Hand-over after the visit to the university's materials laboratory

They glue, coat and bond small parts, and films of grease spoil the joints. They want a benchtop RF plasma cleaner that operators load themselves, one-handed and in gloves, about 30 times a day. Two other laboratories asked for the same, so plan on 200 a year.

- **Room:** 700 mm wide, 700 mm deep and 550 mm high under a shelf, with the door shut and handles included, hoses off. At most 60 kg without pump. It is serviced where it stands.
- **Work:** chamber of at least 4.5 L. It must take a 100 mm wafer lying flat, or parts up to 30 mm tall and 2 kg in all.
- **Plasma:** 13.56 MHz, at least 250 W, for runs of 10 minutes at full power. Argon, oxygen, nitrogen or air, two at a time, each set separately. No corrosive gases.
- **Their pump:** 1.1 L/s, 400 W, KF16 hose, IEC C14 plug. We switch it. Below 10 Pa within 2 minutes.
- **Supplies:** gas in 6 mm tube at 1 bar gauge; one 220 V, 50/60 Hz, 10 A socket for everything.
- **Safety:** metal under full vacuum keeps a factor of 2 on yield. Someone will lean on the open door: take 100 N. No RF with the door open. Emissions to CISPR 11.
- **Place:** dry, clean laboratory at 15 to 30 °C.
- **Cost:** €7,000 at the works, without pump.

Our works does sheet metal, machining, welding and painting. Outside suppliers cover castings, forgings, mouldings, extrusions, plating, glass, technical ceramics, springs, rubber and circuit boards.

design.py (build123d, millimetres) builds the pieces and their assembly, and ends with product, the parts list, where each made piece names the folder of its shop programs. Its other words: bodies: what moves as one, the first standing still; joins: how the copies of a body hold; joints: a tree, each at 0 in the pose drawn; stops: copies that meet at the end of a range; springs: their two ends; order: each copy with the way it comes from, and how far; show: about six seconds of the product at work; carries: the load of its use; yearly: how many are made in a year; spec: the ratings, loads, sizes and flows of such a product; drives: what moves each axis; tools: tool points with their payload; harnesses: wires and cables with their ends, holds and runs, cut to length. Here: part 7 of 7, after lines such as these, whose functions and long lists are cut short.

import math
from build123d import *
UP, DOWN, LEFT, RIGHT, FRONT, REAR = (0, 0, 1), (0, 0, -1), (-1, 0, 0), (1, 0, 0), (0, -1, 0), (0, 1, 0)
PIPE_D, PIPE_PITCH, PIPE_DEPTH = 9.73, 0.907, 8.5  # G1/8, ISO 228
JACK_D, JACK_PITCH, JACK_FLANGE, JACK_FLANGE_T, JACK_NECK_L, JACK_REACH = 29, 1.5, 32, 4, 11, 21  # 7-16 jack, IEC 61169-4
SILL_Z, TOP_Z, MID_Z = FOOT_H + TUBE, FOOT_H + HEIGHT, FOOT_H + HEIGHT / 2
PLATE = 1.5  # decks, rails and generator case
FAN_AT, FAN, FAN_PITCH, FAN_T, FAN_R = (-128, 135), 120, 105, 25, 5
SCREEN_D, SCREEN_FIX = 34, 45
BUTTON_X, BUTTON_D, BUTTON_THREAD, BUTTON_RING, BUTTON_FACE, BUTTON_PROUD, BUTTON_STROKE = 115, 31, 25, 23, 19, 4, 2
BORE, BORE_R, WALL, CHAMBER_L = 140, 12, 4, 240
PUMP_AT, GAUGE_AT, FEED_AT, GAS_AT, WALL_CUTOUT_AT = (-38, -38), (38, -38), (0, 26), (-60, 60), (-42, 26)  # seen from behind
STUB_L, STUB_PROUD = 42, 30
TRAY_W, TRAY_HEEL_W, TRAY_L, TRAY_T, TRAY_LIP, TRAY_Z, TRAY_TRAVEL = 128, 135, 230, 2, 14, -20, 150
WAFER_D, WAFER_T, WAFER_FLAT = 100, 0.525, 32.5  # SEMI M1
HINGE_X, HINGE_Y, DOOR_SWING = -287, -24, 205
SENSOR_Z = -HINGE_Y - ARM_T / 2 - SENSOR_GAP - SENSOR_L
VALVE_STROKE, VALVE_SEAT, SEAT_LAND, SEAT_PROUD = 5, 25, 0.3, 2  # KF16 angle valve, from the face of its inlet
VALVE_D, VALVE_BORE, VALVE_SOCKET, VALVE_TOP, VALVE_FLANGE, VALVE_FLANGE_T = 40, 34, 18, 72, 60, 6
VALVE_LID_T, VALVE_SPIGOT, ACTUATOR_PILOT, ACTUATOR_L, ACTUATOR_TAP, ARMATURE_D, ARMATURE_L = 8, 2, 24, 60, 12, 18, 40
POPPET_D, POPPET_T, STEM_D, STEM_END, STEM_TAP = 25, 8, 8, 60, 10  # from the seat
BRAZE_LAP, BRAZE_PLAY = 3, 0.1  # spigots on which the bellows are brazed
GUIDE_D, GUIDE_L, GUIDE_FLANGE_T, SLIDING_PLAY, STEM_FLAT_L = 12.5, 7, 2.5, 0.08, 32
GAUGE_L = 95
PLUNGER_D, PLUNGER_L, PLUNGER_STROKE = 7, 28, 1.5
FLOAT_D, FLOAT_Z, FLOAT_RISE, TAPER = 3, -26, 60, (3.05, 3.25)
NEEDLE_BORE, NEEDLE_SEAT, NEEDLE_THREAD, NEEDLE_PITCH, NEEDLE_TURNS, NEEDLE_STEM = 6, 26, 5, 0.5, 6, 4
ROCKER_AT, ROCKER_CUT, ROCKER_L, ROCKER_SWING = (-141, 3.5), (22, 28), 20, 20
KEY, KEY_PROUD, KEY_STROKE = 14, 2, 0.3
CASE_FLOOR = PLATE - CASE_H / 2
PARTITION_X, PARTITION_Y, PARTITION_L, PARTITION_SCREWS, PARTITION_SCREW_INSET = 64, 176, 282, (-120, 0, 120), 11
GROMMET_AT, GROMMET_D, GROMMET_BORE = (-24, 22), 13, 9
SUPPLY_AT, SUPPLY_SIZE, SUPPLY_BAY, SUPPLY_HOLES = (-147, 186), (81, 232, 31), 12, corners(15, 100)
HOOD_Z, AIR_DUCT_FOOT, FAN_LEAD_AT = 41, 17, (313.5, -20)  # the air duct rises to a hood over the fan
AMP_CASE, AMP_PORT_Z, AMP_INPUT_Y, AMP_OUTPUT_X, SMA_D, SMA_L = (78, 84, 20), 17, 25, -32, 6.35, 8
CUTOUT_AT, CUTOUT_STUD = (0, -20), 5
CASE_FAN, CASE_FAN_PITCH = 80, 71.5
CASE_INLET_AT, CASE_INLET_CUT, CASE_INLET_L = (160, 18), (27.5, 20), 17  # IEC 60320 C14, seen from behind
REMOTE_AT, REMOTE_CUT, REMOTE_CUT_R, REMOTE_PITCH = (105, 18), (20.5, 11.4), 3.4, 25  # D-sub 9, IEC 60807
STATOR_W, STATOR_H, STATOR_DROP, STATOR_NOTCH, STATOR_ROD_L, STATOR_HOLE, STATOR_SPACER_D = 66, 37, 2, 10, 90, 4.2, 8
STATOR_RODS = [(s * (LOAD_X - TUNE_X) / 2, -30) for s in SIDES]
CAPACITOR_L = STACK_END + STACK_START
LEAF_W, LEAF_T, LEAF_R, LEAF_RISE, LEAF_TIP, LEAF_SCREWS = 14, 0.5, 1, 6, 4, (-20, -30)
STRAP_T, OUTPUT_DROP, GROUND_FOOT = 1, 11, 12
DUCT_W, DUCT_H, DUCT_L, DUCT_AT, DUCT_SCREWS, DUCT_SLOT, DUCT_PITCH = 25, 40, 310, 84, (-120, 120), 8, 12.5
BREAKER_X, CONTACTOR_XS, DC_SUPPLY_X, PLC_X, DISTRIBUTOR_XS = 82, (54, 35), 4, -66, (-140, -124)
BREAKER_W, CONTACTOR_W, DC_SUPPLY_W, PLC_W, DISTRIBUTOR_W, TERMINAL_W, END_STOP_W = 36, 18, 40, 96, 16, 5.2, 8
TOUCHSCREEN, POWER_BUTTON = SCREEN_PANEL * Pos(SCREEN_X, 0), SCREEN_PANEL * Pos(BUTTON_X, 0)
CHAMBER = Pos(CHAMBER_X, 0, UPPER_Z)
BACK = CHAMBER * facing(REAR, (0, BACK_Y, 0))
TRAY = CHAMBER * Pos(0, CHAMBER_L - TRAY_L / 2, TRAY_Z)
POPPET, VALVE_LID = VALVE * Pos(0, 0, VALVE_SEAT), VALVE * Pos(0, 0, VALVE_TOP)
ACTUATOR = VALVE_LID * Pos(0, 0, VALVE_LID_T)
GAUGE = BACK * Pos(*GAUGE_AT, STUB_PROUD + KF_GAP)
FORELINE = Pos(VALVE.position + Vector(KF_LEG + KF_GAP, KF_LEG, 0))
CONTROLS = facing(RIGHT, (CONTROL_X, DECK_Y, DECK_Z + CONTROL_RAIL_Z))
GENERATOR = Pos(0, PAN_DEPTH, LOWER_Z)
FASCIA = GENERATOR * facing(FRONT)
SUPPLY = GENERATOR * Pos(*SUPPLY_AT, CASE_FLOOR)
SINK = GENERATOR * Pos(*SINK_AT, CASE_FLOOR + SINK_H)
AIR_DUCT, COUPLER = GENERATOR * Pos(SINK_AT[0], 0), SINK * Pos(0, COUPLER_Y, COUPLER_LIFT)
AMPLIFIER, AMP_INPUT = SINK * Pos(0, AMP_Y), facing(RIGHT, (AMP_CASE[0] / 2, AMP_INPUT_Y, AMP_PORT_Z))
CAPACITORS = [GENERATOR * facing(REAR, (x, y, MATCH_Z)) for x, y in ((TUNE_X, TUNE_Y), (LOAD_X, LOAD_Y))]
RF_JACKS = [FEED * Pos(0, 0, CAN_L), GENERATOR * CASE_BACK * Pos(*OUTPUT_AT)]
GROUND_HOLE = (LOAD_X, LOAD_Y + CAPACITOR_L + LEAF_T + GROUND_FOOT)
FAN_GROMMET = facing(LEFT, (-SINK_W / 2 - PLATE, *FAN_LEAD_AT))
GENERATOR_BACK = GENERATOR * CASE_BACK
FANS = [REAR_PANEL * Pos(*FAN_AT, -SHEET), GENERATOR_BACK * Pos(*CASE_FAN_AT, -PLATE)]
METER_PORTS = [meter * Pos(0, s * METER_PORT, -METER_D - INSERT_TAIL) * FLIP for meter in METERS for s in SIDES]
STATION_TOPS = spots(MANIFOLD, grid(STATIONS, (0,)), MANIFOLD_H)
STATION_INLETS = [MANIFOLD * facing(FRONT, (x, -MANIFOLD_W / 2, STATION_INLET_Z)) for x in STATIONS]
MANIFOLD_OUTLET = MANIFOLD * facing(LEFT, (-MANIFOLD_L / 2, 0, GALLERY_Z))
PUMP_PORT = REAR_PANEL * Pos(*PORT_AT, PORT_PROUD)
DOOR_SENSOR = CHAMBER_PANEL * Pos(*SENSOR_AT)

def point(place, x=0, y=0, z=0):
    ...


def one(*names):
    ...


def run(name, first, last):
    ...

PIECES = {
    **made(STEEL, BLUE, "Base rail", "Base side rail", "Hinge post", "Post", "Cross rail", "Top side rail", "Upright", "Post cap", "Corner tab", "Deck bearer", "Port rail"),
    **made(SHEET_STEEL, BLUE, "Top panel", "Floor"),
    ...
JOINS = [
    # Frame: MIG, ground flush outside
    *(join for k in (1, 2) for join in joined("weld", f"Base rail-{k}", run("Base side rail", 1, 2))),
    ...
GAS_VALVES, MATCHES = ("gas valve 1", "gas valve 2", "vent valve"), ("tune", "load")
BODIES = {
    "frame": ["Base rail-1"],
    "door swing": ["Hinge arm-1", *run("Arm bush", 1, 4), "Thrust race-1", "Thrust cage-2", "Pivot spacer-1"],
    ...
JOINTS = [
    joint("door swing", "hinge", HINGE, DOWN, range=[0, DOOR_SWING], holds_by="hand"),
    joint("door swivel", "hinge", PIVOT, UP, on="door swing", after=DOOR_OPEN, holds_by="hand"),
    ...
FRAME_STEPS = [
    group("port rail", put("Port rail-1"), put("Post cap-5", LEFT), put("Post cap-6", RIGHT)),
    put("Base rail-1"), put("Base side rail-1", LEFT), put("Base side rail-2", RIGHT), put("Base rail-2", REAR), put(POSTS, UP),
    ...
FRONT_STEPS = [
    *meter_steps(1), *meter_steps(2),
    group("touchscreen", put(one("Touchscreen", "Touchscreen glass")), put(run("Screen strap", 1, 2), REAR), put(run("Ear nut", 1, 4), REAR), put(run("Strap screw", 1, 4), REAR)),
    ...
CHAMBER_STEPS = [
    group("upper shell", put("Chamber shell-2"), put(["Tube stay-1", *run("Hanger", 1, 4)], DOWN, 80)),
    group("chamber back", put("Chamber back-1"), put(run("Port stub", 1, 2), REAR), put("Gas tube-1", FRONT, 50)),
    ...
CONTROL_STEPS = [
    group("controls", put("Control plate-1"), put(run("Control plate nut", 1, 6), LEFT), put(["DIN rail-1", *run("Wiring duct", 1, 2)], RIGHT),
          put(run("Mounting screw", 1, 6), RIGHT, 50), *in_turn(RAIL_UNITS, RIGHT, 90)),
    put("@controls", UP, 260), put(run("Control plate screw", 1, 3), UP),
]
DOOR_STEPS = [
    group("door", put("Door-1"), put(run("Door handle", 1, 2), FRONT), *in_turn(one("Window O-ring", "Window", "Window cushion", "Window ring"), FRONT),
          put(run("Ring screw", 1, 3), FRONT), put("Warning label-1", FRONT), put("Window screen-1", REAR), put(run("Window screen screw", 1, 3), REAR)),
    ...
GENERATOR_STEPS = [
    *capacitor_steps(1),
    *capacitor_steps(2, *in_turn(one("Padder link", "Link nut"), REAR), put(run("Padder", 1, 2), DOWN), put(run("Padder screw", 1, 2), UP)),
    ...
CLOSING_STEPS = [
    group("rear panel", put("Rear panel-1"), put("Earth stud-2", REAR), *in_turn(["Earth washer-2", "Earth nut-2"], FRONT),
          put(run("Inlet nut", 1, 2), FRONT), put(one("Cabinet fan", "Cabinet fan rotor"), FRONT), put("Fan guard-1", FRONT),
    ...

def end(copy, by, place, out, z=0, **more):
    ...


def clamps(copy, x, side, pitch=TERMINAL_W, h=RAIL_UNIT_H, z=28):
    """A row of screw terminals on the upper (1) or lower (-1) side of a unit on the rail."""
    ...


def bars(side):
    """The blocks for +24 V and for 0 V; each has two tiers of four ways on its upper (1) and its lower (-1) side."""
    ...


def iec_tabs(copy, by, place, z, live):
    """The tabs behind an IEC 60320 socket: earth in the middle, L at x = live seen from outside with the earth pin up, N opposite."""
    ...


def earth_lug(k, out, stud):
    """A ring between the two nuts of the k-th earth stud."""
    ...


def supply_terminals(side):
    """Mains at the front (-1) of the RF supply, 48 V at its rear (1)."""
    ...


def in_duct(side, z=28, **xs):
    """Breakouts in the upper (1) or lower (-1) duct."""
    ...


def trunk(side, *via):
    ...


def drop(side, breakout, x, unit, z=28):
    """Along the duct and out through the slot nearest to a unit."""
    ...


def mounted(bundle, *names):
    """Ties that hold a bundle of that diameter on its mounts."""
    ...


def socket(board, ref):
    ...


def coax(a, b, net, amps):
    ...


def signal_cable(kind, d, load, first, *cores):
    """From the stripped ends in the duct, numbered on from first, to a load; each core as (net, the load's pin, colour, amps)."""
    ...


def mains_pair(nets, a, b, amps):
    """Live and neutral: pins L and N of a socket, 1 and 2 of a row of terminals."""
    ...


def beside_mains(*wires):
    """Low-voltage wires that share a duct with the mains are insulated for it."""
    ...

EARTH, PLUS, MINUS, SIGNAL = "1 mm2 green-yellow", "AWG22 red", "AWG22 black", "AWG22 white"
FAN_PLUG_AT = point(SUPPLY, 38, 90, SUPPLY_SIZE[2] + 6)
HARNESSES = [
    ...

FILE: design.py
    {"name": "Mains lower", "after": "@controls",
     "ends": {"q": clamps("Breaker-1", BREAKER_X, -1, BREAKER_W / 2), "g": clamps("Control supply-1", DC_SUPPLY_X, -1),
              **{f"k{k}": clamps(f"Contactor-{k}", x, -1) for k, x in enumerate(CONTACTOR_XS, 1)}},
     "holds": in_duct(-1, a=68, b=22),
     "runs": [trunk(-1, "a", 0, "b"), drop(-1, "a", BREAKER_X, "q"), drop(-1, "a", CONTACTOR_XS[0], "k1"), drop(-1, "b", CONTACTOR_XS[1], "k2"),
              drop(-1, "b", DC_SUPPLY_X, "g")],
     "wires": [wire for a, b, amps in (("q", "k1", 2.3), ("q", "k2", 2.2), ("k2", "g", 0.3)) for wire in mains_pair(("L1", "N1"), a, b, amps)]},
    {"name": "Panel", "after": "@controls",
     "ends": {"g": clamps("Control supply-1", DC_SUPPLY_X, 1), "plc": clamps("PLC-1", PLC_X, 1), **bars(1),
              **{f"k{k}": clamps(f"Contactor-{k}", x, 1, z=16) for k, x in enumerate(CONTACTOR_XS, 1)},
              "hmi": end("Touchscreen-1", "pluggable 3.81 4", TOUCHSCREEN * Pos(20, 30), REAR, -SCREEN_D, row=RIGHT),
              "s": end("Power switch-1", "solder", POWER_BUTTON, REAR, -36, row=RIGHT, pitch=5)},
     "holds": in_duct(1, 18, a=-14, b=-80, c=-148),
     "runs": [trunk(1, "a", 0, "b", 0, "c"), *(drop(1, "a", x, f"k{k}", 18) for k, x in enumerate(CONTACTOR_XS, 1)),
              drop(1, "a", DC_SUPPLY_X, "g", 18), drop(1, "b", PLC_X, "plc", 18), *(drop(1, "c", x, name, 18) for x, name in zip(DISTRIBUTOR_XS, bars(1))),
              {"via": ["c", 90, "hmi"], "cover": "twisted"}, {"via": ["c", 145, "s"], "cover": "sleeve"}],
     "wires": beside_mains(
         ["+24V_IN", "g.1", "s.1", PLUS, 2.2], ["+24V", "s.2", "plus.1", PLUS, 2.2], ["0V", "g.2", "minus.1", MINUS, 2.2], ["0V", "minus.2", "s.3", MINUS, 0.02],
         ["+24V", "plus.2", "plc.1", PLUS, 1.6], ["0V", "minus.3", "plc.2", MINUS, 0.2], ["+24V", "plus.3", "hmi.1", PLUS, 0.25], ["0V", "minus.4", "hmi.2", MINUS, 0.25],
         ["0V", "minus.5", "k1.2", MINUS, 0.08], ["0V", "minus.6", "k2.2", MINUS, 0.08],
         ["A", "plc.4", "hmi.3", "AWG22 yellow", 0.02], ["B", "plc.5", "hmi.4", "AWG22 grey", 0.02])},
    {"name": "Field", "after": "@rear panel",
     "ends": {"plc": clamps("PLC-1", PLC_X, -1), **bars(-1),
              **{f"k{k}": clamps(f"Contactor-{k}", x, -1, z=16) for k, x in enumerate(CONTACTOR_XS, 1)},
              "door": end("Door sensor-1", "lead", DOOR_SENSOR, REAR, SENSOR_Z),
              "heat": end("Chamber cut-out-1", "lead", BACK * Pos(*WALL_CUTOUT_AT) * Pos(-7, 0), RIGHT, 8),
              **{f"y{k}": end(f"Solenoid-{k}", "lead", place * Pos(0, 14), REAR, 18) for k, place in enumerate(STATION_TOPS, 1)},
              "y4": end("Valve actuator-1", "lead", ACTUATOR * Pos(-VALVE_FLANGE / 2, 0), RIGHT, ACTUATOR_L - 10),
              "gauge": end("Pirani gauge-1", "M12 5", GAUGE, REAR, GAUGE_L),
              "remote": end("Remote socket-1", "D-sub 9", GENERATOR_BACK * Pos(*REMOTE_AT), REAR, 6 - PLATE, row=RIGHT),
              "m": end("Cabinet fan-1", "lead", FANS[0] * Pos(40, -FAN / 2), DOWN, 5 - FAN_T),
              "tails": {"by": "strip", "at": point(CONTROLS, -150, -DUCT_AT, 28), "along": REAR}},
     "holds": {**in_duct(-1, a=-110), **mounted(11, "plate", "front", "valves"), **mounted(8, "side"), **mounted(5.5, "rear", "coils"),
               **mounted(4.7, "middle", "chamber"), **mounted(3.5, "back", "fan"), **mounted(6, "gauge lead")},
     "runs": [drop(-1, "a", PLC_X, "plc"), *(drop(-1, "a", x, f"k{k}", 16) for k, x in enumerate(CONTACTOR_XS, 1)), trunk(-1, "a", 0, "tails"),
              *(drop(-1, "a", x, name) for x, name in zip(DISTRIBUTOR_XS, bars(-1))),
              {"via": ["tails", 124, [123, 68, 262], "plate", 108, "front", 140, "valves", 93, "side", 114, "rear"], "cover": "ties"},
              ["front", 98, "middle", 105, "door"], ["valves", 85, "chamber", 95, "heat"], ["valves", 88, "coils"], ["coils", 85, "y1"], ["coils", 108, "y2"],
              ["coils", 135, "y3"], ["coils", 100, "back", 92, "fan", 130, "m"], ["rear", 105, [-70, 432, 290], "y4"],
              ["side", 148, [-90, 355, 256], "gauge lead", 150, "gauge"], ["rear", 150, [-95, 440, 215], "remote"]],
     "cables": [signal_cable("3x0.25 cable", 4.3, "door", 1, ("+24V", 1, "brown", 0.12), ("0V", 2, "blue", 0.02), ("DOOR", 3, "black", 0.1)),
                signal_cable("5x0.25 screened cable", 5.7, "gauge", 4, ("+24V", 1, "brown", 0.05), ("0V", 3, "blue", 0.05), ("PRESSURE", 2, "white", 0.01),
                             ("+24V", 4, "black", 0.01), ("READY", 5, "grey", 0.01)),
                signal_cable("3x0.14 screened cable", 4, "remote", 9, ("RF_ENABLE", 1, "brown", 0.01), ("0V", 5, "white", 0.01), ("RF_ON", 2, "green", 0.01))],
     "wires": [*(wire for k, (net, amps) in enumerate((("GAS1", 0.17), ("GAS2", 0.17), ("VENT", 0.17), ("VAC", 1)), 1)
                 for wire in ([net, f"plc.{k}", f"y{k}.1", SIGNAL, amps], ["0V", f"minus.{k}", f"y{k}.2", MINUS, amps])),
               *(wire for k, (plus, minus, amps) in enumerate((("tails.1", "tails.2", 0.12), ("tails.4", "tails.5", 0.05), ("m.1", "m.2", 0.17)), 1)
                 for wire in (["+24V", f"plus.{k}", plus, PLUS, amps], ["0V", f"minus.{k + 4}", minus, MINUS, amps])),
               ["+24V", "plus.4", "tails.7", PLUS, 0.01], ["0V", "minus.8", "tails.10", MINUS, 0.01],
               *beside_mains(["DOOR", "plc.5", "heat.1", SIGNAL, 0.08], ["SAFE", "heat.2", "k1.1", SIGNAL, 0.08], ["PUMP", "plc.10", "k2.1", SIGNAL, 0.08]),
               *([net, f"tails.{tail}", f"plc.{pin}", SIGNAL, 0.01]
                 for net, tail, pin in (("DOOR", 3, 5), ("PRESSURE", 6, 6), ("READY", 8, 7), ("RF_ENABLE", 9, 8), ("RF_ON", 11, 9)))]},
    {"name": "Generator mains", "after": "Generator inlet-1",
     "ends": {"inlet": iec_tabs("Generator inlet-1", "spade 4.8", GENERATOR_BACK * Pos(*CASE_INLET_AT), -CASE_INLET_L, -7),
              "s": end("Rocker switch-1", "solder", FASCIA * Pos(*ROCKER_AT), REAR, -ROCKER_L, row=RIGHT, pitch=5), "supply": supply_terminals(-1),
              "case": earth_lug(3, UP, FRONT)},
     "holds": {**mounted(6, "mains rear", "mains front"), "fork": {"at": point(SUPPLY, 0, -100, SUPPLY_SIZE[2] + 16), "along": FRONT},
               "earth": {"at": point(SUPPLY, -14, 90, SUPPLY_SIZE[2] + 26), "along": FRONT}},
     "runs": [{"via": ["inlet", 32, "earth", 53, "mains rear", 98, "mains front", 55, "fork"], "cover": "sleeve"},
              ["earth", 65, "case"], ["fork", 70, "s"], ["fork", 75, point(SUPPLY, -14, -130, 34), "supply"]],
     "wires": [*mains_pair(("GEN_L", "GEN_N"), "inlet", "s", 2.3), ["PE", "inlet.PE", "case.1", EARTH], ["PE", "case.1", "supply.3", EARTH],
               ["RF_L", "s.3", "supply.1", "1 mm2 brown", 2.3], ["RF_N", "s.4", "supply.2", "1 mm2 blue", 2.3]]},
    {"name": "Generator 48 V", "after": "@partition",
     "ends": {"supply": supply_terminals(1), "amp": end("Amplifier-1", "solder", AMPLIFIER * Pos(-AMP_CASE[0] / 2, 10), LEFT, AMP_PORT_Z, row=REAR, pitch=8),
              "fan": {"by": "JST SM 2", "at": FAN_PLUG_AT, "out": FRONT, "row": RIGHT, "mates": "Generator fan.plug"},
              "cut-out": end("Thermal cut-out-1", "lead", SINK * Pos(*CUTOUT_AT) * Pos(-7, 0), LEFT, 8),
              "remote": end("Remote socket-1", "solder", GENERATOR_BACK * Pos(*REMOTE_AT), FRONT, -9 - PLATE, row=RIGHT, pitch=2.77),
              "power": socket("Control", "J1"), "interlock": socket("Control", "J2"), "fused": socket("Control", "J5")},
     "holds": {"fork": {"at": point(SUPPLY, 20, 85, 52), "along": FRONT}, **mounted(7, "48 V rear", "48 V front"),
               "branch": {"at": point(SUPPLY, 36, -110, 58), "along": FRONT}},
     "runs": [["supply", 61, "fork"], ["fork", 70, "amp"], ["fork", 145, "cut-out"], ["fan", 36, "48 V rear"], ["remote", 65, "fork"],
              {"via": ["fork", 46, "48 V rear", 98, "48 V front", 70, "branch"], "cover": "ties"}, ["branch", 47, "power"], ["branch", 55, "fused"],
              {"via": ["branch", 115, "interlock"], "cover": "twisted"}],
     "wires": [["+48V", "supply.1", "amp.1", "AWG16 red", 9.5], ["GND", "supply.3", "amp.2", "AWG16 black", 9.5],
               ["+48V", "supply.2", "power.1", "AWG16 red", 0.2], ["GND", "supply.4", "power.2", "AWG16 black", 0.2],
               ["FUSED", "fused.1", "fan.1", PLUS, 0.1], ["GND", "fused.2", "fan.2", MINUS, 0.1],
               ["FUSED", "fused.3", "cut-out.1", PLUS, 0.05], ["BIAS", "cut-out.2", "amp.3", SIGNAL, 0.05], ["GAIN", "power.3", "amp.4", "AWG22 yellow", 0.01],
               ["RF_ENABLE", "remote.1", "interlock.1", SIGNAL, 0.01], ["RF_ON", "interlock.2", "remote.2", "AWG22 grey", 0.01],
               ["0V", "remote.5", "interlock.3", MINUS, 0.01]]},
    {"name": "Generator fan", "after": "@partition",
     "ends": {"m": end("Generator fan-1", "lead", FANS[1] * Pos(CASE_FAN / 2, FAN_LEAD_AT[1]), LEFT, 5 - FAN_T),
              "plug": {"by": "JST SM 2", "at": FAN_PLUG_AT, "out": REAR, "row": RIGHT, "mates": "Generator 48 V.fan"}},
     "runs": [["m", 60, point(AIR_DUCT * FAN_GROMMET), "plug"]], "wires": [["FUSED", "plug.1", "m.1", PLUS, 0.1], ["GND", "plug.2", "m.2", MINUS, 0.1]]},
    {"name": "Power sense", "after": "@partition", "ends": {"coupler": socket("Coupler", "J3"), "control": socket("Control", "J3")},
     "runs": [{"via": ["coupler", 115, "control"], "cover": "twisted"}],
     "wires": [[net, f"coupler.{k}", f"control.{k}", f"AWG24 {colour}", 0.01]
               for k, (net, colour) in enumerate((("FWD", "white"), ("GND", "black"), ("REF", "yellow"), ("GND", "black")), 1)]},
    {"name": "RF drive", "after": "@partition", "ends": {"control": socket("Control", "J4"), "amp": end("Amplifier-1", "SMA", AMPLIFIER * AMP_INPUT, RIGHT, SMA_L)},
     "holds": mounted(3, "drive front", "drive rear"),
     "runs": [["control", 90, "drive front", 107, "drive rear", 65, "amp"]], "cables": [coax("control", "amp", "DRIVE", 0.03)]},
    {"name": "RF link", "after": "@amplifier",
     "ends": {"amp": end("Amplifier-1", "solder", AMPLIFIER * Pos(AMP_OUTPUT_X, -AMP_CASE[1] / 2), FRONT, AMP_PORT_Z, row=RIGHT, pitch=4), "filter": socket("Coupler", "J1")},
     "runs": [["amp", 62, "filter"]], "cables": [coax("amp", "filter", "RF_IN", 2.45)]},
    {"name": "RF feed", "after": "@partition",
     "ends": {"coupler": socket("Coupler", "J2"), "tail": {"by": "strip", "at": point(GENERATOR, 112, 148, -28), "along": RIGHT},
              "stator": end("Stator rod-4", "solder", CAPACITORS[1] * Pos(*STATOR_RODS[1]), REAR, (CAPACITOR_L + STATOR_ROD_L) / 2),
              "case": end("Ground strap-1", "solder", GENERATOR * Pos(*GROUND_HOLE) * Pos(-LEAF_W / 2, 0), LEFT, CASE_FLOOR + STRAP_T)},
     "runs": [["coupler", 140, point(GENERATOR, PARTITION_X, PARTITION_Y + GROMMET_AT[0], GROMMET_AT[1]), "tail"], ["tail", 32, "stator"], ["tail", 50, "case"]],
     "cables": [coax("coupler", "tail", "RF_OUT", 2.45)],
     "wires": [["RF_OUT", "tail.1", "stator.1", "AWG24 PTFE white", 2.45], ["GND", "tail.2", "case.1", "AWG20 PTFE black", 2.45]]},
]

VACUUM_SIDE = [*one("Chamber flange", "Chamber back", "Door", "Window", "Foreline elbow", "Bellows cuff", "Foreline bellows", "Pump port"),
               *one("Valve body", "Valve lid", "Valve bellows", "Poppet"), *run("Chamber shell", 1, 2), *run("Port stub", 1, 3), *run("Valve stub", 1, 2)]
GASES = ("oxygen", "argon")

product = {
    "name": "benchtop RF plasma cleaner",
    "yearly": 200,
    "pieces": PIECES,
    "bodies": BODIES,
    "joins": JOINS,
    "joints": JOINTS,
    "stops": [
        {"joint": "door swing", "at": 0, "between": one("Door", "Chamber flange")},
        {"joint": "door swing", "at": DOOR_SWING, "between": one("Hinge arm", "Stop pin")},
        {"joint": "tray", "at": 0, "between": one("Tray", "Chamber back")},
        {"joint": "tray", "at": TRAY_TRAVEL, "between": one("Tray", "Tray stop")},
        {"joint": "pump valve", "at": 0, "between": one("Seat disc", "Valve stub")},
        *({"joint": name, "at": 0, "between": [f"Solenoid plunger-{k}", "Manifold-1"]} for k, name in enumerate(GAS_VALVES, 1)),
        *({"joint": f"{name} {k}", "at": at, "between": [f"{name.title()}-{k}", f"{other}-{k}"]} for k in (1, 2) for name, at, other in (
            ("needle", -360, "Needle seat"), ("needle", 360 * (NEEDLE_TURNS - 1), "Bonnet"), ("float", 0, "Flowmeter block"), ("float", FLOAT_RISE, "Flowmeter plug"))),
    ],
    "springs": [
        {"copy": "Valve spring-1", "from": ["pump valve", point(POPPET, z=POPPET_T + BRAZE_LAP)], "to": ["frame", point(ACTUATOR, z=-GUIDE_L)]},
        {"copy": "Valve bellows-1", "from": ["pump valve", point(POPPET, z=POPPET_T)], "to": ["frame", point(VALVE_LID, z=-VALVE_SPIGOT)]},  # a seal with no preload
    ],
    "drives": [
        {"joint": "pump valve", "by": one("Valve actuator", "Armature"), "rated": 65, "peak": 120, "speed": 60},
        *({"joint": name, "by": [f"Solenoid-{k}", f"Solenoid plunger-{k}"], "rated": 6, "peak": 8, "speed": 100} for k, name in enumerate(GAS_VALVES, 1)),
        {"joint": "cabinet fan", "by": one("Cabinet fan", "Cabinet fan rotor"), "rated": 0.008, "peak": 0.016, "speed": 14400},
        {"joint": "generator fan", "by": one("Generator fan", "Generator fan rotor"), "rated": 0.005, "peak": 0.01, "speed": 21600},
    ],
    "tools": [{"on": "Tray-1", "at": point(TRAY, z=TRAY_T), "payload_kg": 2}],
    "carries": [{"on": ["Tray-1"], "newtons": 20}],
    "harnesses": HARNESSES,
    "order": [*FRAME_STEPS, *FRONT_STEPS, *CHAMBER_STEPS, *CONTROL_STEPS, *DOOR_STEPS, *GENERATOR_STEPS, *CLOSING_STEPS],
    "show": [
        {"move": {"door swing": 110}, "seconds": 1.2},
        {"move": {"tray": 140, "door swivel": 20}, "seconds": 0.9},
        {"move": {"tray": 0, "door swivel": 0}, "seconds": 0.9},
        {"move": {"door swing": 0}, "seconds": 1.2},
        {"move": {"power button": BUTTON_STROKE, "pump valve": VALVE_STROKE, "cabinet fan": 360, "generator fan": 360}, "seconds": 0.4},
        {"move": {"gas valve 1": PLUNGER_STROKE, "gas valve 2": PLUNGER_STROKE, "needle 1": 360, "needle 2": 180, "float 1": 30, "float 2": 15,
                  "cabinet fan": 1080, "generator fan": 1080}, "seconds": 0.7},
        {"move": {"key 5": KEY_STROKE, "power knob": 200, "tune": 70, "load": -60, "cabinet fan": 2160, "generator fan": 2160}, "light": True, "seconds": 1},
        {"move": {"key 5": 0, "gas valve 1": 0, "gas valve 2": 0, "float 1": 0, "float 2": 0, "pump valve": 0, "cabinet fan": 2520, "generator fan": 2520}, "seconds": 0.4},
        {"move": {"vent valve": PLUNGER_STROKE, "cabinet fan": 2700, "generator fan": 2700}, "seconds": 0.2},
    ],
    "spec": {
        "size": [None, None, TOP_Z],
        "grams": 48000,
        "volts": 220,
        "watts": 950,
        "mbar": 0.01,
        "wafer": WAFER_D,
        "range_c": [15, 60],
        "meets": ["O2 plasma", "Ar", "N2"],
        "vacuum": VACUUM_SIDE,
        "wetted": [*one("Manifold", "Gas tube", "Seat disc"), *(f"{name}-{k}" for name in ("Flowmeter block", "Needle seat", "Seat bush", "Needle") for k in (1, 2))],
        "loads": [{"on": "Door-1", "newtons": 1940, "way": REAR}, {"on": "Window-1", "newtons": 370, "way": REAR}],  # the atmosphere, inside each seal
        "mates": [
            ["Pump port-1", "KF16 flange", point(PUMP_PORT), REAR],
            ["Port stub-1", "KF16 flange", point(BACK, *PUMP_AT, STUB_PROUD), REAR],
            ["Port stub-2", "KF16 flange", point(BACK, *GAUGE_AT, STUB_PROUD), REAR],
            ["Port stub-3", "KF16 flange", point(FORELINE), LEFT],
            *([f"RF jack-{k}", "7-16 jack", point(jack, z=JACK_REACH), REAR] for k, jack in enumerate(RF_JACKS, 1)),
        ],
        "flows": [
            {"of": "air", "bar": 1, "in": point(CHAMBER, y=CHAMBER_L / 2), "out": point(PUMP_PORT, z=-5), "open": {"pump valve": VALVE_STROKE}, "shut": {"pump valve": 0}},
            *({"of": gas, "bar": 1, "in": point(inlet, z=-PIPE_DEPTH), "out": point(MANIFOLD_OUTLET, z=-PIPE_DEPTH), "open": {name: PLUNGER_STROKE}, "shut": {name: 0}}
              for gas, name, inlet in zip((*GASES, "air"), GAS_VALVES, STATION_INLETS)),
            *({"of": gas, "bar": 1, "in": point(METER_PORTS[2 * k - 2]), "out": point(METER_PORTS[2 * k - 1]),
               "open": {f"needle {k}": 360 * (NEEDLE_TURNS - 1), f"float {k}": FLOAT_RISE}, "shut": {f"needle {k}": -360}} for k, gas in enumerate(GASES, 1)),
        ],
    },
}
